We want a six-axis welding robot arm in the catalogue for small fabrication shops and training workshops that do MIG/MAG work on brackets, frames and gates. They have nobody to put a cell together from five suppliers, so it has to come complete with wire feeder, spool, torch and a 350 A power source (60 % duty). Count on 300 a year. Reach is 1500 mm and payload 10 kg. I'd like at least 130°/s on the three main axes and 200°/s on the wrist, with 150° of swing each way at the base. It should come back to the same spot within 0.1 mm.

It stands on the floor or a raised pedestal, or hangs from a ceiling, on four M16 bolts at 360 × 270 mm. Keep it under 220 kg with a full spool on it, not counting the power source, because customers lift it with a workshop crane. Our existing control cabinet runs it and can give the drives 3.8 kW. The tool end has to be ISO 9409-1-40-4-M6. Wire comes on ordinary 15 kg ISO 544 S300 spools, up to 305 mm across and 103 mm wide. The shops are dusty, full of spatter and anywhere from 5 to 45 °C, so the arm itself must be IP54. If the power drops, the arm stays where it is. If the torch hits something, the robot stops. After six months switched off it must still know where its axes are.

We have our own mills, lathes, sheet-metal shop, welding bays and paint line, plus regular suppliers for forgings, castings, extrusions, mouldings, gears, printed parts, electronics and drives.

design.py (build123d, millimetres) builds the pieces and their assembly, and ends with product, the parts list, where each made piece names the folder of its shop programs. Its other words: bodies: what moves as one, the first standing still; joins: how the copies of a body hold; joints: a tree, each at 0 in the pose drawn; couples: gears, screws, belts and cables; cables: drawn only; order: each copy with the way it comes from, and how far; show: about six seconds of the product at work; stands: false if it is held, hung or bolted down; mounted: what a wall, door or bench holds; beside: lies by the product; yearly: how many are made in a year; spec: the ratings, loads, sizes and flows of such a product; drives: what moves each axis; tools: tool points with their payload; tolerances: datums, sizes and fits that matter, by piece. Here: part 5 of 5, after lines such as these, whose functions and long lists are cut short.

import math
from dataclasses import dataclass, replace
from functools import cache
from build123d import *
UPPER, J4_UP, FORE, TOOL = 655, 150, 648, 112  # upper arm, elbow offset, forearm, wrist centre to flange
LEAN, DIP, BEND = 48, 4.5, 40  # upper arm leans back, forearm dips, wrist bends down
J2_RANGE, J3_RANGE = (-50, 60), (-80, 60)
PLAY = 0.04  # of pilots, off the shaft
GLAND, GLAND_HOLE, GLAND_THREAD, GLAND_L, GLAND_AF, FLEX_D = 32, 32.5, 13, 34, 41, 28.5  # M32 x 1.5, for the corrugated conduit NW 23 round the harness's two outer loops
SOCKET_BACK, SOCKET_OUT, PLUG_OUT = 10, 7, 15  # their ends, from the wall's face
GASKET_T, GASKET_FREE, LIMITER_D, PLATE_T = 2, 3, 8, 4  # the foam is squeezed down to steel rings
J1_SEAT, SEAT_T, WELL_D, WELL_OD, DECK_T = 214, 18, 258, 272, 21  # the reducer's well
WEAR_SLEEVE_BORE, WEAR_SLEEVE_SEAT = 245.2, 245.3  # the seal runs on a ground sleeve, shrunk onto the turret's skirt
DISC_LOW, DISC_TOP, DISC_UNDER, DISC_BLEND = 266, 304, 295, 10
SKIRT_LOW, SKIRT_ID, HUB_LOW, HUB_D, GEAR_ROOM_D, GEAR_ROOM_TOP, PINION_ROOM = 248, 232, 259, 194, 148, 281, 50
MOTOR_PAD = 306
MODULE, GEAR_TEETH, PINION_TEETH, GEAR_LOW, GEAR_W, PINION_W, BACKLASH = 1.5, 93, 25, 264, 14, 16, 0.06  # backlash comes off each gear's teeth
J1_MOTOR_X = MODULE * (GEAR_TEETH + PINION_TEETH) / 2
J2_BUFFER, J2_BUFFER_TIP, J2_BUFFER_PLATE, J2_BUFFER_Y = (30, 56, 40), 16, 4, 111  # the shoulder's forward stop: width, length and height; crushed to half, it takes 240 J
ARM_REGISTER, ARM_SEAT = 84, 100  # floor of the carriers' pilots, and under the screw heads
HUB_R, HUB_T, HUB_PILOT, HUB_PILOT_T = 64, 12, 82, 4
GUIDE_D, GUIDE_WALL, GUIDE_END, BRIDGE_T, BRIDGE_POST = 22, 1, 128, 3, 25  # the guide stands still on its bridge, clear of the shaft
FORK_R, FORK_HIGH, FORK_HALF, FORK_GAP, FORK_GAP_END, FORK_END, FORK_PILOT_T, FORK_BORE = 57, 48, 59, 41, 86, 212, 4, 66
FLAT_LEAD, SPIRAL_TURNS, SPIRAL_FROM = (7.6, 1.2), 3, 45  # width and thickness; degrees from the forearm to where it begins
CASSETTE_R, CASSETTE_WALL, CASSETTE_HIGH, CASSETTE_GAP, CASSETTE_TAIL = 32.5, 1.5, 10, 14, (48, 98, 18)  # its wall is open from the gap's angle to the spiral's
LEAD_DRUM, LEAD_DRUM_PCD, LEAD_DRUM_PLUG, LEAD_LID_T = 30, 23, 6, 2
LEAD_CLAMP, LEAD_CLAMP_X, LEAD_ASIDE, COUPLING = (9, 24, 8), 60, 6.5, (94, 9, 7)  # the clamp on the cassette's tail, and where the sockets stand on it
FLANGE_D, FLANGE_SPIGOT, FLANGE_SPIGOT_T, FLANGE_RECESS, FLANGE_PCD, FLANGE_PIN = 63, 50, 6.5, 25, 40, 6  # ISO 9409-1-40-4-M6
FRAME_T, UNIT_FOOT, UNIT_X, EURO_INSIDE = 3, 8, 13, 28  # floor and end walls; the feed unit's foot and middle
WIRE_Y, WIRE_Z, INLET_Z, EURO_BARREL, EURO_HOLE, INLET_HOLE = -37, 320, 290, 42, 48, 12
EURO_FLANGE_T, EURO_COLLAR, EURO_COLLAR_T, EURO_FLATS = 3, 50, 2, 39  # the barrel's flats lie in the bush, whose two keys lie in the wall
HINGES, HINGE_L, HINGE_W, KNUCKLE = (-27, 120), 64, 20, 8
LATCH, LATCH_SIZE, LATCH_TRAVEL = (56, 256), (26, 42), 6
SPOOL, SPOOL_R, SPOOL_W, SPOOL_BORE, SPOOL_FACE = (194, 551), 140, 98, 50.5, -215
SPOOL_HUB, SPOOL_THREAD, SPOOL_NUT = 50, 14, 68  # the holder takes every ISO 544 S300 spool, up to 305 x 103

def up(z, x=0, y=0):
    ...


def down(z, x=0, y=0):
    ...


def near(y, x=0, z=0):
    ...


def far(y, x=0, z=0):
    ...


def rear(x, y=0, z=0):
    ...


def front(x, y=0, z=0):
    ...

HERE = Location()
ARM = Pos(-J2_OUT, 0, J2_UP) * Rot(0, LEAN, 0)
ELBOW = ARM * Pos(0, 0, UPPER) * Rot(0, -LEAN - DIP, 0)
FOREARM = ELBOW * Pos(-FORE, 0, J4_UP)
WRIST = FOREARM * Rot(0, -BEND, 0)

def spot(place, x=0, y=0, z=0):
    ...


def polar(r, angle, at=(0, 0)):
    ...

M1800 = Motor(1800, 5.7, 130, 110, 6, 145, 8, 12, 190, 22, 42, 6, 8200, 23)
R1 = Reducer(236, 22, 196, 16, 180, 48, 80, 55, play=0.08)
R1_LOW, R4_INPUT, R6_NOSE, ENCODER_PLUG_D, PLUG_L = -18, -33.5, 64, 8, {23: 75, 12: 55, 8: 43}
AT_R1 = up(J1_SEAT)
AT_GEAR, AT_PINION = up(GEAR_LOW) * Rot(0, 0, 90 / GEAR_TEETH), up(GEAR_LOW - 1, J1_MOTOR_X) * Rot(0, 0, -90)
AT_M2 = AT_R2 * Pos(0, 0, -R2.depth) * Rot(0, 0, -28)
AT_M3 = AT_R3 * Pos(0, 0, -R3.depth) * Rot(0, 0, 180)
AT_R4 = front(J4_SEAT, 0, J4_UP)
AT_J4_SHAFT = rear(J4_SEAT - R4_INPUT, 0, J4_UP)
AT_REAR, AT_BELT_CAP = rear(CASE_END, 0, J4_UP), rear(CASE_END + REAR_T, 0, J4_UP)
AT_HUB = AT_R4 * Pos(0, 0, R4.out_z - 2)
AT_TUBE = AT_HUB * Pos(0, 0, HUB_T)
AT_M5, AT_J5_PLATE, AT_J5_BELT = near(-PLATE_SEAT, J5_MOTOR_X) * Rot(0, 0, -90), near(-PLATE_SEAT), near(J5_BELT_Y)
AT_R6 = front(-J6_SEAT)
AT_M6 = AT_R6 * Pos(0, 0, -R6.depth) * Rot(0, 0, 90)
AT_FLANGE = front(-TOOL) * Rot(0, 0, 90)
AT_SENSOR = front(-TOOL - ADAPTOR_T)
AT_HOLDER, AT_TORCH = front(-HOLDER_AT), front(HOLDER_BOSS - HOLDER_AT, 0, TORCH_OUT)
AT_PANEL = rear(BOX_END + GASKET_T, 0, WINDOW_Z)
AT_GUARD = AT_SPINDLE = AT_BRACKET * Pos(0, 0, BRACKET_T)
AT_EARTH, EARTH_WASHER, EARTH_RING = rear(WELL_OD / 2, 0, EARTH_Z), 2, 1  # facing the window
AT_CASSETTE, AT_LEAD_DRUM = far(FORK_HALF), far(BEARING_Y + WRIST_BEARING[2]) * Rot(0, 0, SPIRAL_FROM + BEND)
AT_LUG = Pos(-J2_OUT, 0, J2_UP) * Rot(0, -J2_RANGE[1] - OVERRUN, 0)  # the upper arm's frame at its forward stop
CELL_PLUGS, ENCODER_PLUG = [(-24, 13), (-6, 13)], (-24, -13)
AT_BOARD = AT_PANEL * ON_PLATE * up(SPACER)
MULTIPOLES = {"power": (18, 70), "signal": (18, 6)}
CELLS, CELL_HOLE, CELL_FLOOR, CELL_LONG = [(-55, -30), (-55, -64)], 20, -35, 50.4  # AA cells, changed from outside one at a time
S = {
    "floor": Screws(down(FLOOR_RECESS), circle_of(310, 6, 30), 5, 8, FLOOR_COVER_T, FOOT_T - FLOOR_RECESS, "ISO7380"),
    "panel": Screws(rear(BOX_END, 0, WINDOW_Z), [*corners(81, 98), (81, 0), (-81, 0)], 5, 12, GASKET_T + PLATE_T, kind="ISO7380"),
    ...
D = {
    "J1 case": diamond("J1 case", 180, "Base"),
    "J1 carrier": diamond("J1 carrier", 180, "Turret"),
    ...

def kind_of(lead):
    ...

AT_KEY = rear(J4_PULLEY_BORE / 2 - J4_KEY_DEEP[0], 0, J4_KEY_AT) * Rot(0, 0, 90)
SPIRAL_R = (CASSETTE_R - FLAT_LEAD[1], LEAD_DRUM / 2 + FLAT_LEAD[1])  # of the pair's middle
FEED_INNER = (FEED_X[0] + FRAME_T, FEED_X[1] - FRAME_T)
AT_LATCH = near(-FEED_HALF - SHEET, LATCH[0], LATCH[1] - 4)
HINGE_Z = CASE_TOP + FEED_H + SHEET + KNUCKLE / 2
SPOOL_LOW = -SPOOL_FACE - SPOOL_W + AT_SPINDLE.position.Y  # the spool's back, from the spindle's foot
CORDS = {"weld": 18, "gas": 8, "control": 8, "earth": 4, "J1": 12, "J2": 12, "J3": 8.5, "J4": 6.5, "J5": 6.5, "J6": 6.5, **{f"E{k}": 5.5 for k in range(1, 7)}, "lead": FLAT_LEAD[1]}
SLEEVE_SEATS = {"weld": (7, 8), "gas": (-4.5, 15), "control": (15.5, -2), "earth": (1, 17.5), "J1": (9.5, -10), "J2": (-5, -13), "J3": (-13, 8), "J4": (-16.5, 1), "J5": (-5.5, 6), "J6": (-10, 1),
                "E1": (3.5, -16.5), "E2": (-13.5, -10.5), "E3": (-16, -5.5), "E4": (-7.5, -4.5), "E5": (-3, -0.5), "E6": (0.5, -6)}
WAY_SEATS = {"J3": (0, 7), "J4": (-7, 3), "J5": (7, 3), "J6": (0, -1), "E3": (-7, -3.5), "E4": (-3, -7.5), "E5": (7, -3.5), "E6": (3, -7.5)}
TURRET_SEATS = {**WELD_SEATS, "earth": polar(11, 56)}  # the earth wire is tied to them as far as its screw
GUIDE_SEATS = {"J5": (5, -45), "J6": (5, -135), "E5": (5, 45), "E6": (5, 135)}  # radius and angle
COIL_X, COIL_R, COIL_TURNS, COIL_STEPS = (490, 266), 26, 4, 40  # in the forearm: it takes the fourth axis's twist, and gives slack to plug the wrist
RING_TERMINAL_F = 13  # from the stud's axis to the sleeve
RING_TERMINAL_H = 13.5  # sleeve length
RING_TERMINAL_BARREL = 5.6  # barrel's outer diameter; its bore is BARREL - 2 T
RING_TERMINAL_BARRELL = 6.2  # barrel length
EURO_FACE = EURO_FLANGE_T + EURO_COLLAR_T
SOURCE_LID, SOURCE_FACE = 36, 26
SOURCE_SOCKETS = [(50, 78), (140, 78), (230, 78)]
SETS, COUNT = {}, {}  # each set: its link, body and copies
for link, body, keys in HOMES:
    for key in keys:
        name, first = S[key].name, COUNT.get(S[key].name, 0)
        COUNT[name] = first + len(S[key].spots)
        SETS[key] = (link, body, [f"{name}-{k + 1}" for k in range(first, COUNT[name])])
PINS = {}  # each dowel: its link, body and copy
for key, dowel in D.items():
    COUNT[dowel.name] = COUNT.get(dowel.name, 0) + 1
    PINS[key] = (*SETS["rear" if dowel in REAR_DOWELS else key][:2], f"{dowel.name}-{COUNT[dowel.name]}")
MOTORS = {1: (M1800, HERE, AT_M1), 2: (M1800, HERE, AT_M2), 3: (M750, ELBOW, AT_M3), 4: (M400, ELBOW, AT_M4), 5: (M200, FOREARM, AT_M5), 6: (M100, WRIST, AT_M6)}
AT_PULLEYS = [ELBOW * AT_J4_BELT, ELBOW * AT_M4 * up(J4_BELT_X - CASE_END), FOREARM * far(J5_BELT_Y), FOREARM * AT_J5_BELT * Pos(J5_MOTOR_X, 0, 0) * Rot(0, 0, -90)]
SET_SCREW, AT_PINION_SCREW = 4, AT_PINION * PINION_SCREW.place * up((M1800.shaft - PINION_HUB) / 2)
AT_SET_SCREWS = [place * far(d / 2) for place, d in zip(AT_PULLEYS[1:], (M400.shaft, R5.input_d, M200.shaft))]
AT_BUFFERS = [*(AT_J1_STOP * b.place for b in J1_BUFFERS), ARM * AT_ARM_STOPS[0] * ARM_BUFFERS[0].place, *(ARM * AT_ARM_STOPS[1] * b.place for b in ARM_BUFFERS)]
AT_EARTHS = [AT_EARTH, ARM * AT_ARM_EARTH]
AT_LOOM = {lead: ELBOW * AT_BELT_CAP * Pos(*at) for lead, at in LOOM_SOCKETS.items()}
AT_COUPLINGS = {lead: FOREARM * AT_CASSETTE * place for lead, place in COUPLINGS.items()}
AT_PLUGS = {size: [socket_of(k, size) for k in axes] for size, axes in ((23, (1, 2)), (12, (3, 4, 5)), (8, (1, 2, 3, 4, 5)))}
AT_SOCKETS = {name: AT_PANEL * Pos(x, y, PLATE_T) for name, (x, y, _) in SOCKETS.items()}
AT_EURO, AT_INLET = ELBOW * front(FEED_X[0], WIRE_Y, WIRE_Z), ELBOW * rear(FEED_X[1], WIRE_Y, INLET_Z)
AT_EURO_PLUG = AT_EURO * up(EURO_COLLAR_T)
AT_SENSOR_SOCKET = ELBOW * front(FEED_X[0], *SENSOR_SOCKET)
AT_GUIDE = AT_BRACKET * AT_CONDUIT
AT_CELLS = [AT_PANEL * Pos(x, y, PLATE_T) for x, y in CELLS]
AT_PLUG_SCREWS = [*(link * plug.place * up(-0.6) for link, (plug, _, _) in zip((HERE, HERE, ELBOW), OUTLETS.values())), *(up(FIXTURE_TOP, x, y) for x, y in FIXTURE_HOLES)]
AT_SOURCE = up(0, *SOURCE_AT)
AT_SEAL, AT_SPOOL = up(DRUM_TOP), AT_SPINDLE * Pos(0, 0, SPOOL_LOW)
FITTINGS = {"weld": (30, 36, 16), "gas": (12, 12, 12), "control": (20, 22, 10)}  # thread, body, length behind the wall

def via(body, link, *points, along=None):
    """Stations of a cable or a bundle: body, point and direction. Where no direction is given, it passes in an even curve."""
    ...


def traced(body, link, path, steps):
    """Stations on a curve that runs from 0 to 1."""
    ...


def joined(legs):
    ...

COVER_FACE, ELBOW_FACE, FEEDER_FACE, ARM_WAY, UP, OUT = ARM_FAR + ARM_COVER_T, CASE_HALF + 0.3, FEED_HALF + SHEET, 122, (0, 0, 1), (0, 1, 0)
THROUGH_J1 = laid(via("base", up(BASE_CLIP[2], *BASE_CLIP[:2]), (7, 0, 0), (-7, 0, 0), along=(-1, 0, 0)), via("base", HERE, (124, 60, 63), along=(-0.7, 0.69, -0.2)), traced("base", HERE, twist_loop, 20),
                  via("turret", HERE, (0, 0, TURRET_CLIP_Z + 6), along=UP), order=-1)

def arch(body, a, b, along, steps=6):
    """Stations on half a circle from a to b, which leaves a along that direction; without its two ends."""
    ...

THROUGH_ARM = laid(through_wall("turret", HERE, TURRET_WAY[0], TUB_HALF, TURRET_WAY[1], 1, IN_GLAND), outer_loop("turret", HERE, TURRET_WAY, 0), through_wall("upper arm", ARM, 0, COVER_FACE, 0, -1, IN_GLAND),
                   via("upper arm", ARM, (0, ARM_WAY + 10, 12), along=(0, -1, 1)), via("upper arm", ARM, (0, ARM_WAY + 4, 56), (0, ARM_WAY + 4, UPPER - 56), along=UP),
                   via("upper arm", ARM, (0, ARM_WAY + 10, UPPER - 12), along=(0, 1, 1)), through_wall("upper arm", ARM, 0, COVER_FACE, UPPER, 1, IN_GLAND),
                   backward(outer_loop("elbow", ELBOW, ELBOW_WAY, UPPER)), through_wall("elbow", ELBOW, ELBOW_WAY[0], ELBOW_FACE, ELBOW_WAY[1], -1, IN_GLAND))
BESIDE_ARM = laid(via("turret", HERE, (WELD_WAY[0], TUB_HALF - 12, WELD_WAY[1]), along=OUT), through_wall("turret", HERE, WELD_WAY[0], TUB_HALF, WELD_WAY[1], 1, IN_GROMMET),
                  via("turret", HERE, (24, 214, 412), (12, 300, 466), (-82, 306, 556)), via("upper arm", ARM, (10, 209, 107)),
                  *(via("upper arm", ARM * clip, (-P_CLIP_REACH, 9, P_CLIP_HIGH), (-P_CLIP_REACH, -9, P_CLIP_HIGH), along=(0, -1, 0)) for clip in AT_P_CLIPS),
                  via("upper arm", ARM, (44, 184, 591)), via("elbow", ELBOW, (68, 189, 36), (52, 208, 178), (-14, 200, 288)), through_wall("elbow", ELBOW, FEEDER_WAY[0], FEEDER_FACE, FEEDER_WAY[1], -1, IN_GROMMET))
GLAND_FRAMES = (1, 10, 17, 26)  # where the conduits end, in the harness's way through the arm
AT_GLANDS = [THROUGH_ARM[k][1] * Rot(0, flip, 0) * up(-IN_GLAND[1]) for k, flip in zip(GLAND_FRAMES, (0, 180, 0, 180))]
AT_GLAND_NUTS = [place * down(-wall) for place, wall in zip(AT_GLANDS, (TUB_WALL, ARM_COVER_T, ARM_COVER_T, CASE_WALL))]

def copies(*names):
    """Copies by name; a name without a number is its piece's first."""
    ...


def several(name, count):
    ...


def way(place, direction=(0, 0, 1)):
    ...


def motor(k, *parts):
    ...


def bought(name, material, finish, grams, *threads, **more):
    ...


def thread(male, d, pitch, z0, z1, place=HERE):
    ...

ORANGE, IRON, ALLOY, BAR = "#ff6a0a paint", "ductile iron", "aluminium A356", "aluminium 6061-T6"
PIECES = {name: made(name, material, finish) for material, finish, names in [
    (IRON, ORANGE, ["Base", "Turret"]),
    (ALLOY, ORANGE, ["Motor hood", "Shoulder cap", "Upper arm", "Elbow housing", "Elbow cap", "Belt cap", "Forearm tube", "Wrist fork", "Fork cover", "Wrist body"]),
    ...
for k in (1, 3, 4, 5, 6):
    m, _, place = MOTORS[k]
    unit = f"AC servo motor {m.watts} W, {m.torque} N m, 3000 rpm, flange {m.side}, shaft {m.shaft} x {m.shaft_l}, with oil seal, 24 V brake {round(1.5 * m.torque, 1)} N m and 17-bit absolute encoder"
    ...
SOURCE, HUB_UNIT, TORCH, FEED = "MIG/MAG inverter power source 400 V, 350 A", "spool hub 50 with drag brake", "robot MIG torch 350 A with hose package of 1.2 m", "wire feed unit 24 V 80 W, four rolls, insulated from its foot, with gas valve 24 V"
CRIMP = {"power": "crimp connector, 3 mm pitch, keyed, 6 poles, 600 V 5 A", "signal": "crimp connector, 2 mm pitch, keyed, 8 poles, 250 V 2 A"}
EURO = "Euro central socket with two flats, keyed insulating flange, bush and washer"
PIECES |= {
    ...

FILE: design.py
    "Euro plug": bought("Euro central plug of the torch's hose package", "brass", "dark grey plastic", 190, thread(False, 38, 2, 4, 12)),
    "Euro socket": bought(EURO, "brass", "brass", 190, thread(True, EURO_BARREL, 1.5, 0, -FRAME_T - EURO_INSIDE), thread(True, 38, 2, EURO_FACE, EURO_FACE + 9)),
    "Euro flange": bought(EURO, "PA6-GF30", "black plastic", 10),
    "Euro washer": bought(EURO, "PA6-GF30", "black plastic", 8),
    "Wire feed unit": bought(FEED, "aluminium", "dark grey paint", 2500),
    "Feed roll": bought(FEED, "steel", "steel", 55),
    "Hinge fixed leaf": bought("weld-on butt hinge 64 x 40", "mild steel S235", ORANGE, 38),
    "Hinge lid leaf": bought("weld-on butt hinge 64 x 40", "mild steel S235", ORANGE, 30),
    "Latch body": bought("snap-in slam latch 26 x 42, sprung, with bevelled tongue", "PA6", "dark grey plastic", 6),
    "Latch slide": bought("snap-in slam latch 26 x 42, sprung, with bevelled tongue", "PA6", "dark grey plastic", 4),
    "Spool spindle": bought(HUB_UNIT, "steel", "zinc steel", 460, S["spindle"].on(AT_SPINDLE).threads()),
    "Spool hub": bought(HUB_UNIT, "PA6", "black plastic", 200, thread(True, 48, 3, SPOOL_LOW + SPOOL_W - 12, SPOOL_LOW + SPOOL_W + SPOOL_THREAD)),
    "Spool nut": bought("retaining nut of a spool hub 50", "PA6", "black plastic", 40, thread(False, 48, 3, 0, SPOOL_THREAD)),
    "Wire spool": bought("spool of welding wire 1.0 mm, 15 kg, bore 50.5", "PS", "#262626 plastic", 15700),
    "Power source case": bought(SOURCE, "steel", ORANGE, 34000),
    "Power source lid": bought(SOURCE, "steel", "#202020 paint", 2600),
    "Power source front": bought(SOURCE, "steel", "#202020 paint", 2900),
    "Power source foot": bought(SOURCE, "rubber", "black rubber", 70),
    "Power source screw": bought(SOURCE, "steel", "zinc steel", 2),
    **{s.name: {"bought": f"{s.kind} M{s.d}x{s.length}", "finish": "blackened steel"} for s in S.values()},
}

STILL = ("stator", "brake", "encoder")
SOURCE_COPIES = copies("Power source case", "Power source lid", "Power source front") + several("Power source foot", 4) + several("Power source screw", 6)
FIXTURE_PLUGS = several("Plug screw", 6)[3:]
LOOM_PANEL, LOOM_PLUGS = (several(f"Loom power {half}", 2) + several(f"Loom signal {half}", 2) for half in ("socket", "plug"))
WRIST_SOCKETS, WRIST_PLUGS = ([f"Loom {kind} {half}-3" for kind in CRIMP] for half in ("socket", "plug"))
BODIES = {
    "base": [],
    "turret": copies("Turret", "J1 reducer carrier", "Cable sleeve", "Sleeve O-ring", "Motor hood", "Shoulder cap", "J2 reducer case", *motor(1, *STILL), *motor(2, *STILL), *several("Motor plug M23", 2),
                     *several("Motor plug M8", 2), "Turret grommet", "Conduit gland", "Gland nut", "Spool bracket", "Guard back", "Guard band", "Spool spindle", "Conduit fitting-2", "Panel nut M12-3", "Harness clip", "Grease nipple",
                     *several("Motor O-ring", 2), "Shoulder buffer", "Shoulder buffer plate", "Seal sleeve", "Port O-ring-2", "Plug screw-2", *FIXTURE_PLUGS),
    "J1 input": copies("J1 reducer input", "Centre gear"),
    "J1 rotor": copies(*motor(1, "rotor"), "Pinion", "Pinion set screw"),
    "J2 rotor": copies(*motor(2, "rotor"), "J2 reducer input"),
    "spool": copies("Spool hub", "Spool nut", "Wire spool"),
    "upper arm": copies("Upper arm", "J2 reducer carrier", "J3 reducer carrier", "J2 clamp ring", "J3 clamp ring", "Shoulder cover", "Elbow cover", *several("Conduit gland", 3)[1:], *several("Gland nut", 3)[1:], *several("Arm stop", 2),
                        *several("Stop buffer", 5)[2:], "Grease nipple-2", "Grease nipple-3", *several("Welding lead clip", 2), "Contact washer-2", "Earth terminal-2", "Earth terminal sleeve-2"),
    "elbow": copies("Elbow housing", "J3 reducer case", *motor(3, *STILL), "Small motor O-ring", "Port O-ring-3", "Plug screw-3", "Elbow cap", "J4 reducer case", "Rear plate", "Shaft guard", "Guide bridge", *several("Bridge post", 2), "Shaft bearing outer ring",
                    *motor(4, *STILL), *several("Motor plug M12", 2), "Motor plug M8-3", "Motor plug M8-4", *LOOM_PANEL, *LOOM_PLUGS, "J4 belt", "Belt cap", "Purge air inlet", "Conduit gland-4", "Gland nut-4", "Cable guide", "Guide clamp",
                    "Feeder frame", "Feeder back", *several("Hinge fixed leaf", 2), "Wire feed unit", *several("Feed roll", 4), "Euro socket", "Euro flange", "Euro washer", "Euro plug", "Panel nut M42",
                    "Conduit fitting", "Panel nut M12-2", "Signal socket-2", "Panel nut M20-2", "Feeder grommet"),
    "lid": copies("Feeder lid", "Latch body", *several("Hinge lid leaf", 2)),
    "latch": copies("Latch slide"),
    "J3 rotor": copies(*motor(3, "rotor"), "J3 reducer input"),
    "J4 input": copies("J4 wave generator", "Drive shaft", "Shaft bearing inner ring", "J4 shaft pulley", "Shaft key", "Shaft circlip"),
    "J4 rotor": copies(*motor(4, "rotor"), "J4 motor pulley", "Set screw"),
    "forearm": copies("J4 reducer output", "Forearm hub", "Guide bush", "Forearm tube", "Wrist fork", *several("Fork cover", 2), "J5 reducer case", "Motor plate", *motor(5, *STILL), "Motor plug M12-3", "Motor plug M8-5",
                      "J5 belt", "Bearing cap", "Wrist bearing outer ring", "Lead cassette", *WRIST_SOCKETS, *WRIST_PLUGS, "Lead clamp", "Loom grommet"),
    "J5 input": copies("J5 wave generator", "J5 shaft pulley", "Set screw-2"),
    "J5 rotor": copies(*motor(5, "rotor"), "J5 pulley", "Set screw-3"),
    "wrist": copies("J5 reducer output", "Wrist body", "Trunnion", "Lead drum", "Drum clamp", "Lead lid", "Wrist bearing inner ring", "J6 reducer case", *motor(6, *STILL)),
    "J6 rotor": copies(*motor(6, "rotor"), "J6 wave generator"),
    "flange": copies("J6 reducer output", "Tool flange", "Dowel pin", "Sensor adaptor", "Shock sensor", "Torch holder", "Torch neck", "Gas nozzle", "Hose package nut"),
}
for _, body, names in SETS.values():
    BODIES[body] += names
for _, body, name in PINS.values():
    BODIES[body].append(name)


def hinge(name, on, moves, place, limits=None, pose=0, **more):
    """limits: as the controller counts them; pose: where the joint stands."""
    return {"name": name, "type": "hinge", "on": on, "moves": moves, "at": list(spot(place)), "axis": way(place), **({"range": [v - pose for v in limits]} if limits else {}), **more}


JOINTS = [
    # The controller keeps these ranges. Buffers lie just beyond both ends of the first three axes.
    # Within them the wrist centre reaches 1412 mm from the first axis, and the flange 1524 mm.
    hinge("J1", "base", "turret", AT_R1, (-165, 165)),
    hinge("J2", "turret", "upper arm", ARM * near(ARM_REGISTER), J2_RANGE, -LEAN),
    hinge("J3", "upper arm", "elbow", ELBOW * far(ARM_REGISTER), J3_RANGE, -LEAN - DIP),
    hinge("J4", "elbow", "forearm", ELBOW * AT_HUB, (-175, 175)),
    hinge("J5", "forearm", "wrist", FOREARM * near(0), (-215, 30), BEND - 90),
    hinge("J6", "wrist", "flange", WRIST * AT_R6, (-360, 360)),
    hinge("J1 input", "turret", "J1 input", AT_GEAR),
    hinge("J1 rotor", "turret", "J1 rotor", AT_PINION),
    hinge("J2 rotor", "turret", "J2 rotor", AT_M2),
    hinge("J3 rotor", "elbow", "J3 rotor", ELBOW * AT_M3),
    hinge("J4 input", "elbow", "J4 input", AT_PULLEYS[0]),
    hinge("J4 rotor", "elbow", "J4 rotor", AT_PULLEYS[1]),
    hinge("J5 input", "forearm", "J5 input", FOREARM * AT_J5_BELT),
    hinge("J5 rotor", "forearm", "J5 rotor", AT_PULLEYS[3]),
    hinge("J6 rotor", "wrist", "J6 rotor", WRIST * AT_M6),
    hinge("spool", "turret", "spool", AT_SPOOL, holds_by=copies("Spool spindle", "Spool hub")),
    hinge("lid", "elbow", "lid", ELBOW * front(HINGES[0], 0, HINGE_Z), (0, 182), holds_by="hand", after={"latch": LATCH_TRAVEL}),
    {"name": "latch", "type": "slide", "on": "lid", "moves": "latch", "at": list(spot(ELBOW * AT_LATCH)), "axis": way(ELBOW), "range": [0, LATCH_TRAVEL], "holds_by": "hand"},  # its own spring shuts it
]


def geared(follows, drive, ratio, *between, **more):
    return {"follows": follows, "drive": drive, **({"ratio": ratio} if ratio else {}), "between": copies(*between), **more}


COUPLES = [
    geared("J1 input", "J1", 32.54, "J1 reducer input", "J1 reducer carrier", unit=True),
    geared("J1 rotor", "J1 input", -GEAR_TEETH / PINION_TEETH, "Pinion", "Centre gear"),
    geared("J2 rotor", "J2", -121, "J2 reducer input", "J2 reducer carrier", unit=True),
    geared("J3 rotor", "J3", -121, "J3 reducer input", "J3 reducer carrier", unit=True),
    geared("J4 input", "J4", 50, "J4 wave generator", "J4 reducer output", unit=True),
    geared("J4 rotor", "J4 input", None, "J4 motor pulley", "J4 shaft pulley", belt="J4 belt-1"),
    geared("J5 input", "J5", -80, "J5 wave generator", "J5 reducer output", unit=True),
    geared("J5 rotor", "J5 input", None, "J5 pulley", "J5 shaft pulley", belt="J5 belt-1"),
    geared("J6 rotor", "J6", -50, "J6 wave generator", "J6 reducer output", unit=True),
]
RATINGS = {1: (490, 1225, 148), 2: (550, 1500, 148), 3: (167, 412, 148), 4: (39, 98, 222), 5: (24, 51, 222), 6: (11, 33, 360)}  # N m rated and peak, degrees a second


# ---------------------------------------------------------------- cables
def end_at(body, place, z, into=True):
    """A cable's end on a plug's axis."""
    return via(body, place, (0, 0, z), along=(0, 0, -1 if into else 1))


def seated(frames, seat):
    """A cable's stations in a bundle."""
    return [via(body, place, (*seat, 0), along=UP)[0] for body, place in frames]


def cable(d, finish, *legs):
    return {"d": d, "finish": finish, "through": [[body, [round(v, 2) for v in point], [round(v, 5) for v in along]] for body, point, along in joined(legs)]}


def on_base(*points, **words):
    return via("base", HERE, *points, **words)


def on_turret(*points, **words):
    return via("turret", HERE, *points, **words)


def on_elbow(*points, **words):
    return via("elbow", ELBOW, *points, **words)


def on_forearm(*points, **words):
    return via("forearm", FOREARM, *points, **words)


def behind(kind, x, y=0, into=False):
    """At a multipole socket's contacts."""
    return end_at("base", AT_PANEL * Pos(*MULTIPOLES[kind]) * down(0, x, y), 14, into)


def behind_fitting(name, x=0):
    return end_at("base", AT_SOCKETS[name] * down(0, x), PLATE_T + FITTINGS[name][2], False)


LEADS = {"J1": (30, 0), "J2": (-28, 0), "J3": (-3, 0), "J4": (17, 0), "J5": (-14, 0), "J6": (7, 0), "earth": (38, 11), **{f"E{k}": (x, 0) for k, x in enumerate((20, -20, 27, 10, -10, 0), 1)}}

# Each cable's bows: behind the connector plate, in the turret, beyond its last gland or grommet, and in the fork
IN_BOX = {"J3": [(218, 22, 70)], "gas": [(257, 24, 52)], "J4": [(249, 15, 197)], "J5": [(243, 9, 111)], "J6": [(229, 36, 103)], "E1": [(251, 30, 129)], "E2": [(218, 9, 89)], "E3": [(218, 7, 67)],
          "E4": [(215, 40, 80)], "E5": [(245, 30, 88)], "E6": [(216, 39, 86)], "earth": [(218, 53, 51)], "link": [(257, 52, 108)], "base earth": [(153, 58, 205)], "board": [(259, -38, 140)],
          "cell 1": [(250, -44, 123)], "cell 2": [(239, -51, 84)]}
IN_TURRET = {"weld": [(6, 20, 360), (9, 37, 376)], "gas": [(-5, 20, 344)], "control": [(17, 1, 338), (15, 60, 366)], "earth": [(10, 42, 365)], "J2": [(-35, 0, 381), (-60, 5, 400)],
             "E2": [(-26, -11, 359), (-51, -14, 391)]}
IN_ELBOW = {"J3": [(-56, 55, 156)], "E3": [(-46, 40, 154)], "J4": [(-39, 28, 124), (-58, 1, 76), (61, -27, 88), (80, 31, 103)],
            "E4": [(-50, -21, 108), (-10, -65, 103), (71, -48, 111), (83, -5, 114)], "J5": [(-57, 20, 133), (-30, -29, 80), (0, -27, 69)], "J6": [(-81, 1, 106), (-19, -19, 82), (25, -8, 92)],
            "E5": [(-82, -2, 185), (-20, -30, 205), (10, -19, 205)], "E6": [(-75, 18, 177), (-64, -26, 189), (-39, -45, 196)], "gas": [(-21, 63, 303), (8, 52, 294)],
            "control": [(6, 18, 243), (36, 14, 234)]}
IN_FORK = {"J6": [(205, 11, -18), (168, 38, -19)], "E6": [(246, -4, 5), (165, 38, 23)]}


def s_bend(a, b):
    """The station between two parallel ones, where two equal arcs meet."""
    (body, start, along), chord = a, (b[1] - a[1]).normalized()
    return [(body, (start + b[1]) / 2, chord * 2 * chord.dot(along) - along)]

def from_base(name, finish, *more):
    start, loop = behind(kind_of(name), *LEADS[name]) if name in LEADS else behind_fitting(name), seated(THROUGH_J1, SLEEVE_SEATS[name])
    frames, seats = (THROUGH_ARM, WAY_SEATS) if name in WAY_SEATS else (BESIDE_ARM[:6] if name == "earth" else BESIDE_ARM, TURRET_SEATS)
    return cable(CORDS[name], finish, start, on_base(*IN_BOX[name]) if name in IN_BOX else s_bend(start[0], loop[0]), loop, on_turret(*IN_TURRET.get(name, [])),
                 seated(frames, seats[name]) if name in seats else [], on_elbow(*IN_ELBOW.get(name, [])), *more)


def plugged(body, size, k, into=True):
    return end_at(body, AT_PLUGS[size][k - 1], PLUG_L[size], into)


def at_socket(body, place):
    return end_at(body, place * down(0), SOCKET_BACK)


def at_earth(body, place):
    return via(body, place * up(EARTH_WASHER + RING_TERMINAL_BARREL / 2), *((RING_TERMINAL_F + x, 0, 0) for x in (RING_TERMINAL_H + 2, RING_TERMINAL_BARRELL - 1)), along=(-1, 0, 0))


def to_wrist(name, end):
    """From its plug on the rear plate, over into the guide, and through the coil."""
    (r, start), mouth = GUIDE_SEATS[name], GUIDE_END - 1

    def coil(t):
        return Vector(COIL_X[0] + t * (COIL_X[1] - COIL_X[0]), *polar(r + COIL_R * math.sin(math.pi * t) ** 2, start + COIL_TURNS * (360 * t - math.degrees(math.sin(math.tau * t)))))

    rise, dive = end_at("elbow", AT_LOOM[name], mouth - AT_BELT_CAP.position.X, False), end_at("elbow", ELBOW * rear(0, 0, J4_UP) * Pos(*polar(r, start)), mouth)
    return cable(CORDS[name], SERVO, end_at("elbow", AT_LOOM[name], PLUG_OUT, False), rise, arch("elbow", rise[0][1], dive[0][1], rise[0][2]), dive,
                 traced("forearm", FOREARM, coil, COIL_STEPS), on_forearm(*IN_FORK.get(name, [])), end)


def to_last_motor(name, side):
    """From its plug through the clamp, round the spiral and the drum's nose, and down through the trunnion. side: 1 for the outer lead of the pair."""
    cassette, drum, off, high = FOREARM * AT_CASSETTE, WRIST * AT_LEAD_DRUM, side * FLAT_LEAD[1] / 2, CASSETTE_WALL + LEAD_CLAMP[2] / 2
    nose, level, inward = SPIRAL_R[1] / 2, high + FORK_HALF - AT_LEAD_DRUM.position.Y, (*polar(1, SPIRAL_FROM + 90), 0)
    spiral = lambda t: Vector(*polar(SPIRAL_R[0] + off + t * (SPIRAL_R[1] - SPIRAL_R[0]), SPIRAL_FROM + 360 * SPIRAL_TURNS * t), high)
    return cable(CORDS["lead"], SERVO, end_at("forearm", AT_COUPLINGS[name], PLUG_OUT, False),
                 via("forearm", cassette, *((LEAD_CLAMP_X + k * LEAD_CLAMP[0] / 2, side * LEAD_ASIDE, high) for k in (1, -1)), along=(-1, 0, 0)),
                 via("forearm", cassette * Rot(0, 0, SPIRAL_FROM) * Pos(SPIRAL_R[0] + off, -18, high) * Rot(0, 0, -SPIRAL_FROM), (0, 0, 0), along=inward),
                 traced("forearm", cassette, spiral, 8 * SPIRAL_TURNS)[:-1], traced("wrist", drum, lambda t: Vector(*polar(nose + off, 125 * t, (nose, 0)), level), 3),
                 via("wrist", drum, (-off, 0, LEAD_DRUM_PLUG - 1), (-off, 0, -14), along=(0, 0, -1)), via("wrist", WRIST, (18.4, 24, -3 * side), along=(1, 0, 0)))


# Supplies, from the control cabinet through the two multipole sockets, except the last three. The cabinet holds their breakers and fuses.
#   310 V link, six servo drives: phases and earth in a screened power cable for each motor. J1 and J2 10 A, 30 A peak, 1.5 mm2; J3 4.5 A, 13 A peak, 0.75 mm2; J4 2.8 A, J5 1.6 A, J6 1 A, 0.34 mm2
#   24 V, 3.5 A, six brake outputs: a pair in each power cable; with phases and earth, 36 of the 40 contacts. The stop buttons on cabinet and pendant drop the drives and this rail, so that the brakes close
#   protective earth, 6 mm2: to a screw of its own in the base, and by a second wire to one on the upper arm; each other link carries a motor, whose earth core bonds it
#   5 V, 1 A, encoders: supply and data pairs of 0.14 mm2 in a screened cable of its own for each motor, with its own plugs, to each drive's encoder input
#   3.6 V, 0.3 mA, two lithium cells: through the battery board's diodes and 100 ohms to the signal multipole socket, and on by a third pair in each encoder cable; with the screens, 44 of the 72 contacts
#   24 V, 0.2 A, safety relay: by the link from the signal multipole socket to the signal socket, the control cable and the hose package to the shock sensor's break contact, which stops the drives.
#     Eight more cores of the link go on to the power source: enable, which the stop buttons and the sensor drop, arc start, gas, inch, the two set points, arc on, and their return
#   welding current, 350 A at 31 V and 60 % duty, power source: welding current socket, 95 mm2 cable to the Euro socket, hose package, torch; the work's return lead and the source's mains lead belong to the cell
#   24 V, 5 A, power source: signal socket and control cable to the feed motor and the gas valve
# Shielding gas, 20 l/min: power source, bulkhead fitting, hose to the valve in the feeder, hose to the Euro socket, hose package, nozzle. It runs in hoses and bought units only, whose passages aren't drawn
BLACK, SERVO, EARTH, EURO_TAIL = "black rubber", "#1c1c1c rubber", "#9acd32 rubber", FEED_INNER[0] + 19
CABLES = [
    from_base("J1", SERVO, plugged("turret", 23, 1)),
    from_base("E1", SERVO, plugged("turret", 8, 1)),
    from_base("J2", SERVO, plugged("turret", 23, 2)),
    from_base("E2", SERVO, plugged("turret", 8, 2)),
    from_base("J3", SERVO, plugged("elbow", 12, 1)),
    from_base("E3", SERVO, plugged("elbow", 8, 3)),
    # These six make a loop on the elbow's near side, as slack to draw the rear plate.
    from_base("J4", SERVO, plugged("elbow", 12, 2)),
    from_base("E4", SERVO, plugged("elbow", 8, 4)),
    *(from_base(name, SERVO, at_socket("elbow", place)) for name, place in AT_LOOM.items()),
    to_wrist("J5", plugged("forearm", 12, 3)),
    to_wrist("E5", plugged("forearm", 8, 5)),
    *(to_wrist(name, at_socket("forearm", place)) for name, place in AT_COUPLINGS.items()),
    to_last_motor("J6", 1),
    to_last_motor("E6", -1),
    from_base("weld", BLACK, on_elbow((EURO_TAIL, WIRE_Y + EURO_BARREL / 2, WIRE_Z), along=(0, -1, 0))),
    from_base("gas", "blue rubber", on_elbow((133, -2, 248), along=(0, -1, 0))),
    from_base("control", BLACK, on_elbow((102, 20, 286), along=UP)),
    from_base("earth", EARTH, via("upper arm", ARM, (15, 280, 77), (55, 210, 76)), at_earth("upper arm", AT_EARTHS[1])),
    cable(CORDS["earth"], EARTH, behind("power", 38, -11), on_base(*IN_BOX["base earth"]), at_earth("base", AT_EARTH)),
    cable(6, SERVO, behind("signal", 34, into=False), on_base(*IN_BOX["link"]), end_at("base", AT_SOCKETS["control"] * down(0, 0, 6), PLATE_T + FITTINGS["control"][2])),
    cable(6, "blue rubber", on_elbow((133, -30, 246), along=(0, -1, 0)), on_elbow((104, -62, 254), (-27, -31, 262)), on_elbow((EURO_TAIL, WIRE_Y, WIRE_Z - EURO_FLATS / 2), along=UP)),
    cable(4, BLACK, end_at("elbow", AT_SENSOR_SOCKET * down(0), PLATE_T + FITTINGS["control"][2], False), on_elbow((40, -40, 241)), on_elbow((116, -26, 240), along=(1, 0, 0))),
    cable(3, BLACK, on_elbow((EURO_TAIL, WIRE_Y - EURO_BARREL / 2, WIRE_Z), along=(0, -1, 0)), on_elbow((-51, -78, 298), (-1, -49, 249)), on_elbow((116, -24, 246), along=(1, 0, 0))),
    # hose package: 1.2 m long for the wrist's range; drawn in its shortest run
    cable(26, BLACK, end_at("elbow", AT_EURO_PLUG, 36, False), via("elbow", HERE, (-80, -28, 1269), along=(-1, 0.04, -0.06)), via("forearm", HERE, (-330, -12, 1201), along=(-0.88, 0.04, -0.47)),
          end_at("flange", WRIST * AT_TORCH * down(0), 27)),
    cable(3, BLACK, end_at("flange", WRIST * AT_SENSOR * up(0, 12.5, 28), 74, False), via("flange", WRIST * AT_HOLDER, (-12, 50, -2), along=(-0.1, 1, 0.1)), via("flange", WRIST * AT_TORCH, (-8, -13.5, -8), along=(0.3, 1, 0))),
    # wire conduit: cut 1.8 m long, since the feeder goes 1.7 m from the spool at the ends of the second and third axes; drawn in its shortest run
    cable(7, BLACK, end_at("turret", AT_GUIDE, 14, False), via("upper arm", HERE, (462, -100, 815), along=(0.45, 0.2, 0.87)), via("elbow", HERE, (530, -48, 1120), along=(0, 0.1, 1)), end_at("elbow", AT_INLET, 14)),
    cable(5, "white plastic", end_at("elbow", AT_INLET, -12), on_elbow((UNIT_X + 59, WIRE_Y, WIRE_Z), along=(-1, 0, 0))),
    *(cable(d, BLACK, end_at("base", AT_SOCKETS[name], z, False), end_at("base", AT_SOURCE * front(SOURCE_FACE, *seat), 44)) for (name, d, z), seat in zip((("weld", 22, 30), ("gas", 16, 14), ("control", 18, 3)), SOURCE_SOCKETS)),
    cable(4, "grey rubber", end_at("base", AT_BOARD * Pos(*ENCODER_PLUG, 0), 8, False), on_base(*IN_BOX["board"]), behind("signal", -35, into=True)),
    *(cable(2.5, "red rubber", end_at("base", holder * down(CELL_FLOOR - 7), 0, False), on_base(*IN_BOX[f"cell {k}"]), end_at("base", AT_BOARD * Pos(*plug, 0), 8))
      for k, (holder, plug) in enumerate(zip(AT_CELLS, CELL_PLUGS), 1)),
    # divisible corrugated conduit NW 23, of PA12 that bears spatter, from gland to gland round each of the harness's outer loops; drawn without its ribs
    *(cable(FLEX_D, "black plastic", seated(THROUGH_ARM[a:b + 1], (0, 0))) for a, b in (GLAND_FRAMES[:2], GLAND_FRAMES[2:])),
]


# ---------------------------------------------------------------- order of assembly
def put(place, travel, *names, direction=(0, 0, 1)):
    return {"put": [n if n[0] == "@" else copies(n)[0] for n in names], "from": way(place, direction), "travel": travel}


def first(*names):
    return {"put": copies(*names)}


def screw(key, clear=0):
    """clear: how much further the screws travel to leave a recess."""
    link, _, names = SETS[key]
    return put(link * S[key].place, S[key].length + 3 + clear, *names)


def pin(key):
    link, _, name = PINS[key]
    return put(link * D[key].place, D[key].deep + 5, name)


def between_flanges(key):
    """Screws that come in from the side, along the forearm."""
    link, _, names = SETS[key]
    place, out = link * S[key].place, S[key].length + 3
    return [{"put": [name], "path": [way(place, (0, 0, out)), way(place, (x, y, 0))]} for name, (x, y) in zip(names, S[key].spots)]


def group(name, *steps):
    return {"group": name, "steps": list(steps)}


def reducer(k, *parts):
    return [f"J{k} {part}" for part in parts or (("reducer case", "reducer carrier", "reducer input") if k < 4 else ("reducer case", "reducer output", "wave generator"))]


def with_input(k):
    """A motor with its reducer's input on the shaft."""
    _, link, place = MOTORS[k]
    return [first(*motor(k)), put(link * place, 45, reducer(k)[2]), screw(f"J{k} input", 6)]


def fitted(place, fitting, nut, travel=25, behind=18):
    return [put(place, travel, fitting), put(place * down(0), behind, nut)]


def pulley(k, name, place):
    return [put(place, 25, name), put(AT_SET_SCREWS[k], 12, f"Set screw-{k + 1}")]


def gland(k, *onward):
    """onward: the nut's way out of a casting."""
    return [put(AT_GLANDS[k - 1], GLAND_THREAD + 3, f"Conduit gland-{k}"), {"put": [f"Gland nut-{k}"], "path": [way(AT_GLAND_NUTS[k - 1], (0, 0, GLAND_THREAD)), *onward]}]


def plug(size, k):
    return put(AT_PLUGS[size][k - 1], 10, f"Motor plug M{size}-{k}")


def buffers(*numbers):
    return [put(AT_BUFFERS[k - 1], 10, f"Stop buffer-{k}") for k in numbers]


FAR, NEAR = far(0), near(0)
ORDER = [
    group("J1 gearing", first(*reducer(1)), put(HERE, 20, "Centre gear"), screw("gear"), put(down(0), 120, "Cable sleeve"), screw("sleeve"), put(HERE, 20, "Sleeve O-ring"), put(down(0), 25, "Reducer O-ring")),
    group("turret", first("Turret"), pin("J1 carrier"), pin("J2 case"), put(HERE, 12, *FIXTURE_PLUGS), put(AT_PLUG_SCREWS[1], 12, "Plug screw-2"), put(HERE, 10, "Grease nipple"),
          put(down(0), 25, "Seal sleeve"), put(AT_LUG, 10, "Shoulder buffer", "Shoulder buffer plate"), screw("J2 buffer", J2_BUFFER[2])),
    group("pedestal", first("Base"), pin("J1 case"), put(HERE, 55, "Port O-ring"), put(HERE, 90, "@J1 gearing"), screw("J1 case"), put(HERE, 50, "Turret lip seal"), put(HERE, 70, "@turret"), screw("J1 carrier"), put(FAR, 12, "Plug screw"),
          # The main loom is made and tested on the bench. Its plugs go up the sleeve one by one; it is laid in its twist loop from below, and clamped at both ends.
          # From here on it is led through each link while that is open, and each motor is plugged just before it goes in.
          put(HERE, 130, "Harness clip"), screw("turret clip"), *gland(1, [40, -20, 0], [0, 0, 100]), {"put": ["Short harness clip-1"], "path": [[0, -20, 0], [140, 0, 0]]}, screw("base clip"), put(down(0), 12, "Floor cover"), screw("floor")),
    {"put": ["@pedestal"]},
    group("base stop", first("Base stop"), *buffers(1, 2)), put(HERE, 45, "@base stop"), screw("J1 stop", 15),
    group("J1 motor", first(*motor(1)), put(down(0), 35, "Pinion"), put(AT_PINION_SCREW, 10, "Pinion set screw"), put(down(0), 50, "Motor O-ring"), plug(23, 1), plug(8, 1)),
    put(HERE, 180, "@J1 motor"), screw("J1 motor", 110),
    put(FAR, 40, "Port O-ring-2"), put(FAR, 150, *reducer(2)[:2]), screw("J2 case"), put(FAR, 10, "Grease nipple-2"),
    group("J2 motor", *with_input(2), put(FAR, 60, "Motor O-ring-2"), plug(23, 2), plug(8, 2)), put(NEAR, 180, "@J2 motor"), screw("J2 motor", 170),
    put(HERE, 180, "Motor hood"), screw("hood", 120),
    group("arm", first("Upper arm"), pin("J2 carrier"), pin("J3 carrier"), put(NEAR, 12, *several("Arm stop", 2)), screw("J2 stop", 10), screw("J3 stop", 10), *buffers(3, 4, 5)),
    put(FAR, 60, "@arm"), put(FAR, 70, "J2 clamp ring"), screw("J2 carrier", 60),
    group("elbow", first("Elbow housing"), *map(pin, ("J3 case", "J4 case", "rear near", "rear top")), put(FAR, 35, "Port O-ring-3"), put(FAR, 80, *reducer(3)[:2]), screw("J3 case"), put(FAR, 10, "Grease nipple-3"), put(AT_PLUG_SCREWS[2], 12, "Plug screw-3")),
    put(NEAR, 40, "@elbow"), put(FAR, 70, "J3 clamp ring"), screw("J3 carrier", 60),
    group("J3 motor", *with_input(3), put(FAR, 60, "Small motor O-ring"), plug(12, 1), plug(8, 3)), put(NEAR, 140, "@J3 motor"), screw("J3 motor", 140),
    *gland(4, way(ELBOW, (0, -20, 0)), way(ELBOW, (190, 0, 0))),
    group("J4 gearing", first(*reducer(4)), put(ELBOW * AT_J4_SHAFT, 10, "Drive shaft"), screw("J4 shaft"), put(ELBOW * AT_J4_SHAFT * AT_KEY, 6, "Shaft key")),
    put(ELBOW * AT_R4, 270, "@J4 gearing"), screw("J4 case"),
    # The rear plate is fitted out and plugged behind the elbow, on the loom's slack, and then slides onto its dowels.
    group("J4 motor", first(*motor(4)), plug(12, 2), plug(8, 4), *pulley(0, "J4 motor pulley", AT_PULLEYS[1])),
    group("J4 drive", first("Rear plate"), put(ELBOW * AT_R4, 30, *LOOM_PANEL), put(ELBOW * AT_R4, 45, "@J4 motor"), screw("J4 motor"),
          put(ELBOW * AT_R4, 130, "Shaft guard"), screw("shroud")),
    put(ELBOW * AT_REAR, 220, "@J4 drive"), screw("rear"),
    group("J4 pulley", first("J4 shaft pulley"), put(ELBOW * AT_R4, 10, "Shaft bearing outer ring", "Shaft bearing inner ring")), put(ELBOW * AT_REAR, 35, "@J4 pulley"), put(ELBOW * AT_REAR, 8, "Shaft circlip"),
    {"put": ["J4 belt-1"], "in_place": "wound"},  # each endless belt is hung round its motor's pulley and slides on over the flangeless one; the motor's slots then tighten it
    group("hub", first("Forearm hub"), pin("hub"), pin("tube"), put(ELBOW * AT_REAR, 20, "Guide bush")), put(ELBOW * AT_R4, 20, "@hub"), screw("hub"),
    group("guide", first("Cable guide"), put(ELBOW * AT_REAR, 10, "Guide bridge")), put(ELBOW * AT_REAR, 10, *several("Bridge post", 2)), put(ELBOW * AT_REAR, 285, "@guide"), screw("bridge"),
    # The wrist's loom is made and tested on the bench, with its coil formed. Its four slim plugs are drawn back through the guide one by one, the power leads first; then the tube slides over the coil.
    put(ELBOW * AT_REAR, 16, "Guide clamp"), put(ELBOW * AT_REAR, 10, *LOOM_PLUGS), put(ELBOW * AT_R4, 15, "Forearm tube"), *between_flanges("tube"),
    group("J5 motor", first(*motor(5)), put(NEAR, 25, "Motor plate"), screw("J5 motor"), *pulley(2, "J5 pulley", NEAR)),
    group("J6 motor", *with_input(6)),
    group("J6 drive", first(*reducer(6)[:2]), put(WRIST * AT_M6 * down(0), 35, "@J6 motor"), screw("J6 motor")),
    group("bearing", first("Bearing cap"), put(NEAR, 12, "Wrist bearing outer ring", "Wrist bearing inner ring")),
    group("wrist body", first("Wrist body"), pin("J5 output"), pin("J6 case")),
    group("tool flange", first("Tool flange"), put(WRIST * AT_R6, 20, "Dowel pin")),
    group("cassette", first("Lead cassette"), put(FOREARM * rear(0), 12, *WRIST_SOCKETS)),
    group("lead drum", first("Lead drum"), put(FAR, 20, "Drum clamp")),
    group("wrist", first("Wrist fork"), pin("fork"), pin("J5 case"), put(FOREARM * front(0), 140, "@wrist body"), put(NEAR, 35, *reducer(5)), screw("J5 case"), screw("J5 output", 80),
          put(FAR, 35, "Trunnion"), screw("trunnion", 25), put(FAR, 20, "@bearing"), screw("bearing cap"), put(WRIST * AT_R6, 130, "@J6 drive"), screw("J6 case"), put(WRIST * AT_R6, 12, "@tool flange"), screw("flange"),
          *pulley(1, "J5 shaft pulley", NEAR), put(NEAR, 110, "@J5 motor"), screw("J5 plate"), {"put": ["J5 belt-1"], "in_place": "wound"},
          # The last motor's flat leads come out through the trunnion, the cassette and the drum. With the fifth axis on its marks they are wound on, clamped and plugged.
          plug(12, 3), plug(8, 5), put(FAR, 15, "@cassette"), screw("cassette", 10), put(FAR, 22, "@lead drum"), put(FAR, 10, "Lead lid"), screw("lead drum"),
          put(FOREARM * front(0), 8, *WRIST_PLUGS), put(FAR, 10, "Lead clamp"), screw("lead clamp"), put(ELBOW * AT_REAR, 15, "Loom grommet")),
    put(ELBOW * AT_R4, 50, "@wrist"), *between_flanges("fork"),
    # Glands and conduits are divisible, and close round the laid harness.
    group("shoulder cover", first("Shoulder cover"), *gland(2)), group("elbow cover", first("Elbow cover"), *gland(3)),
    put(FAR, 15, "Turret grommet"), put(FAR, 20, "@shoulder cover"), put(FAR, 20, "@elbow cover"), screw("J2 cover"), screw("J3 cover"),
    put(FAR, 10, "Contact washer-2", *several("Welding lead clip", 2)), screw("arm clips"), put(FAR, 10, "Earth terminal-2", "Earth terminal sleeve-2"), screw("arm earth"),
    group("panel", first("Connector plate"), put(AT_PANEL, 20, "Multipole socket", "Signal multipole socket"), screw("multipole"), *fitted(AT_PANEL, "Welding current socket", "Panel nut M30"),
          *fitted(AT_PANEL, "Bulkhead fitting", "Panel nut M12"), *fitted(AT_PANEL, "Signal socket", "Panel nut M20"), put(AT_BOARD, 6, *several("Board spacer", 4)), put(AT_BOARD, 10, "Battery board"), screw("board"),
          *fitted(AT_PANEL, "Cell holder", "Panel nut M20-3", 50, 45), *fitted(AT_PANEL, "Cell holder-2", "Panel nut M20-4", 50, 45)),
    put(AT_EARTH, 180, "Contact washer"), put(AT_EARTH, 180, "Earth terminal", "Earth terminal sleeve"), screw("earth", 165),
    put(AT_PANEL, 10, "Connector gasket"), put(AT_PANEL, 10, *several("Gasket ring", 6)), put(AT_PANEL, 50, "@panel"), screw("panel"), put(AT_PANEL, 55, *several("Lithium cell", 2)), put(AT_PANEL, 20, *several("Cell cap", 2)),
    put(NEAR, 15, "Fork cover"), screw("near cover"), put(FAR, 15, "Fork cover-2"), screw("far cover"),
    put(ELBOW * AT_REAR, 35, "Belt cap"), screw("belt cap", 45), put(ELBOW * AT_REAR, 8, "Purge air inlet"), put(NEAR, 75, "Elbow cap"), screw("J3 cap"), put(NEAR, 90, "Shoulder cap"), screw("J2 cap", 20),
    group("guard", first("Guard back"), put(NEAR, 10, "Guard band")),
    group("spool holder", first("Spool bracket"), *fitted(AT_GUIDE, "Conduit fitting-2", "Panel nut M12-3"), put(NEAR, 70, "@guard"), screw("guard"), put(NEAR, 20, "Spool spindle", "Spool hub"), screw("spindle")),
    put(NEAR, 20, "@spool holder"), screw("bracket"), put(NEAR, 120, "Wire spool"), put(NEAR, 20, "Spool nut"),
    group("feeder", first("Feeder frame"), put(AT_EURO, 10, "Euro flange"), put(AT_EURO, 35, "Euro socket"), put(AT_EURO * down(0), 32, "Euro washer"), put(AT_EURO * down(0), 28, "Panel nut M42"),
          *fitted(AT_INLET, "Conduit fitting", "Panel nut M12-2"), *fitted(AT_EURO, "Signal socket-2", "Panel nut M20-2")),
    put(ELBOW, 20, "@feeder"), {"put": ["Wire feed unit-1", *several("Feed roll", 4)], "path": [way(ELBOW, (5, 0, 0)), way(ELBOW, (0, 0, 210))]}, screw("feeder", 200), put(AT_EURO, 15, "Euro plug"),
    group("lid", first("Feeder lid"), put(ELBOW, 10, *several("Hinge lid leaf", 2), *several("Hinge fixed leaf", 2)), put(ELBOW * down(0), 10, "Feeder back"), put(NEAR, 22, "Latch body", "Latch slide")),
    put(ELBOW, 210, "@lid"), screw("feeder back"), put(FAR, 10, "Feeder grommet"),
    group("adaptor", first("Sensor adaptor"), pin("sensor")), put(WRIST * AT_R6, 12, "@adaptor"), screw("adaptor"), put(WRIST * AT_R6, 10, "Shock sensor"), screw("sensor", 110),
    put(WRIST * AT_R6, 25, "Torch holder"), put(WRIST * AT_R6, 40, "Torch neck", "Gas nozzle"), put(WRIST * AT_R6 * down(0), 20, "Hose package nut"), screw("pinch", 6),
    put(HERE, 50, *SOURCE_COPIES),
]


def clocked(key, pilot, pilot_z, hole_z, piece=HERE):
    """A dowel's hole, held to the joint's face and pilot."""
    joint, dowel = S[key].on(piece).place, D[key].on(piece)
    return {"datums": [list(spot(dowel.place, 0.75 * dowel.d)), list(spot(joint, pilot / 2, 0, pilot_z))], "features": [{"at": list(spot(dowel.place, z=hole_z)), "position": 0.02}]}


TOLERANCES = {
    # The first motor's register is cut from the probed bore of the sleeve, and sets the spur gears' centres.
    "Turret": {"datums": [[-(R1.out_d + GEAR_ROOM_D) / 4, 0, J1_SEAT + R1.out_z], [-R1.out_d / 2, 0, J1_SEAT + R1.out_z - 1]],
               "features": [{"at": [J1_MOTOR_X, M1800.pilot / 2, MOTOR_PAD - M1800.pilot_t], "size": "H7", "position": 0.04}, {"at": [WEAR_SLEEVE_SEAT / 2, 0, (SKIRT_LOW + DISC_LOW) / 2], "size": "h7"}]},
    "Forearm tube": clocked("fork", HUB_PILOT, 2, 2, Pos(FORE, 0, -J4_UP) * AT_TUBE),
    "Wrist fork": clocked("fork", HUB_PILOT - PLAY, 2, -2),
}

product = {
    "name": "Six-axis welding robot arm, 1500 mm, 10 kg",
    "yearly": 300,
    "pieces": PIECES,
    "bodies": BODIES,

    "joins": [[*copies(a, b), how] for a, b, how in [
        ("Turret lip seal", "Base", "press"), ("Seal sleeve", "Turret", "press"), ("Shaft bearing inner ring", "J4 shaft pulley", "press"), *((PINS[key][2], dowel.host, "press") for key, dowel in D.items()),
        ("Wrist bearing inner ring", "Trunnion", "press"), ("Wrist bearing outer ring", "Bearing cap", "glue"), ("Cable guide", "Guide bridge", "weld"), ("Dowel pin", "Tool flange", "press"),
        ("Torch holder", "Shock sensor", "clamp"), ("Torch holder", "Torch neck", "clamp"), ("Guard band", "Guard back", "glue"), ("Latch body", "Feeder lid", "snap"),
        ("Shoulder buffer", "Shoulder buffer plate", "glue"), ("Turret grommet", "Turret", "press"), ("Loom grommet", "Wrist fork", "press"), ("Guide clamp", "Cable guide", "press"), ("Drum clamp", "Lead drum", "press"),
        *((name, host, "snap") for names, host in ((LOOM_PANEL, "Rear plate"), (WRIST_SOCKETS, "Lead cassette")) for name in names), *((*pair, "snap") for pair in zip(LOOM_PLUGS + WRIST_PLUGS, LOOM_PANEL + WRIST_SOCKETS)),
        *((name, host, "glue") for name, host in zip(several("Plug screw", 6), ("Base", "Turret", "Elbow housing", "Turret", "Turret", "Turret"))),  # by their sealant, which a key breaks
        *((f"Hinge fixed leaf-{k}", "Feeder back", "weld") for k in (1, 2)), *((f"Hinge lid leaf-{k}", "Feeder lid", "weld") for k in (1, 2))]],  # TIG
    "joints": JOINTS,
    "couples": COUPLES,
    "drives": [{"joint": f"J{k}", "by": motor(k, "stator", "rotor"), "rated": rated, "peak": peak, "speed": speed, "brake": True} for k, (rated, peak, speed) in RATINGS.items()],
    "tools": [{"on": "Tool flange-1", "at": list(spot(WRIST * AT_FLANGE)), "payload_kg": 10}],
    "tolerances": TOLERANCES,
    "cables": CABLES,
    "order": ORDER,
    "stands": False,
    "mounted": ["Base-1"],
    "beside": SOURCE_COPIES,  # the power source stands on its own feet
    "show": [
        {"move": {"J1": -35, "J2": 70, "J3": 42, "J4": 25, "J5": 22, "J6": 30}, "seconds": 1.5},
        {"move": {"J1": 0, "J2": 62, "J3": 30, "J4": 0, "J5": 28, "J6": 0, "spool": 40}, "seconds": 1.5, "steady": True},
        {"move": {"J1": 35, "J2": 70, "J3": 42, "J4": -25, "J5": 22, "J6": -30, "spool": 80}, "seconds": 1.5, "steady": True},
        {"move": {"J1": 0, "J2": 0, "J3": 0, "J4": 0, "J5": 0, "J6": 0}, "seconds": 1.5}],
    "spec": {"grams": 184000, "watts": 3800, "celsius": [5, 45],
             "ip": 54,  # of the arm; feeder and power source are IP 23
             "loads": [{"on": "Tool flange-1", "newtons": 100, "way": [0, 0, -1], "at": list(spot(WRIST * AT_FLANGE))}],
             "mates": [["Tool flange-1", f"PCD {FLANGE_PCD}"]]},
}
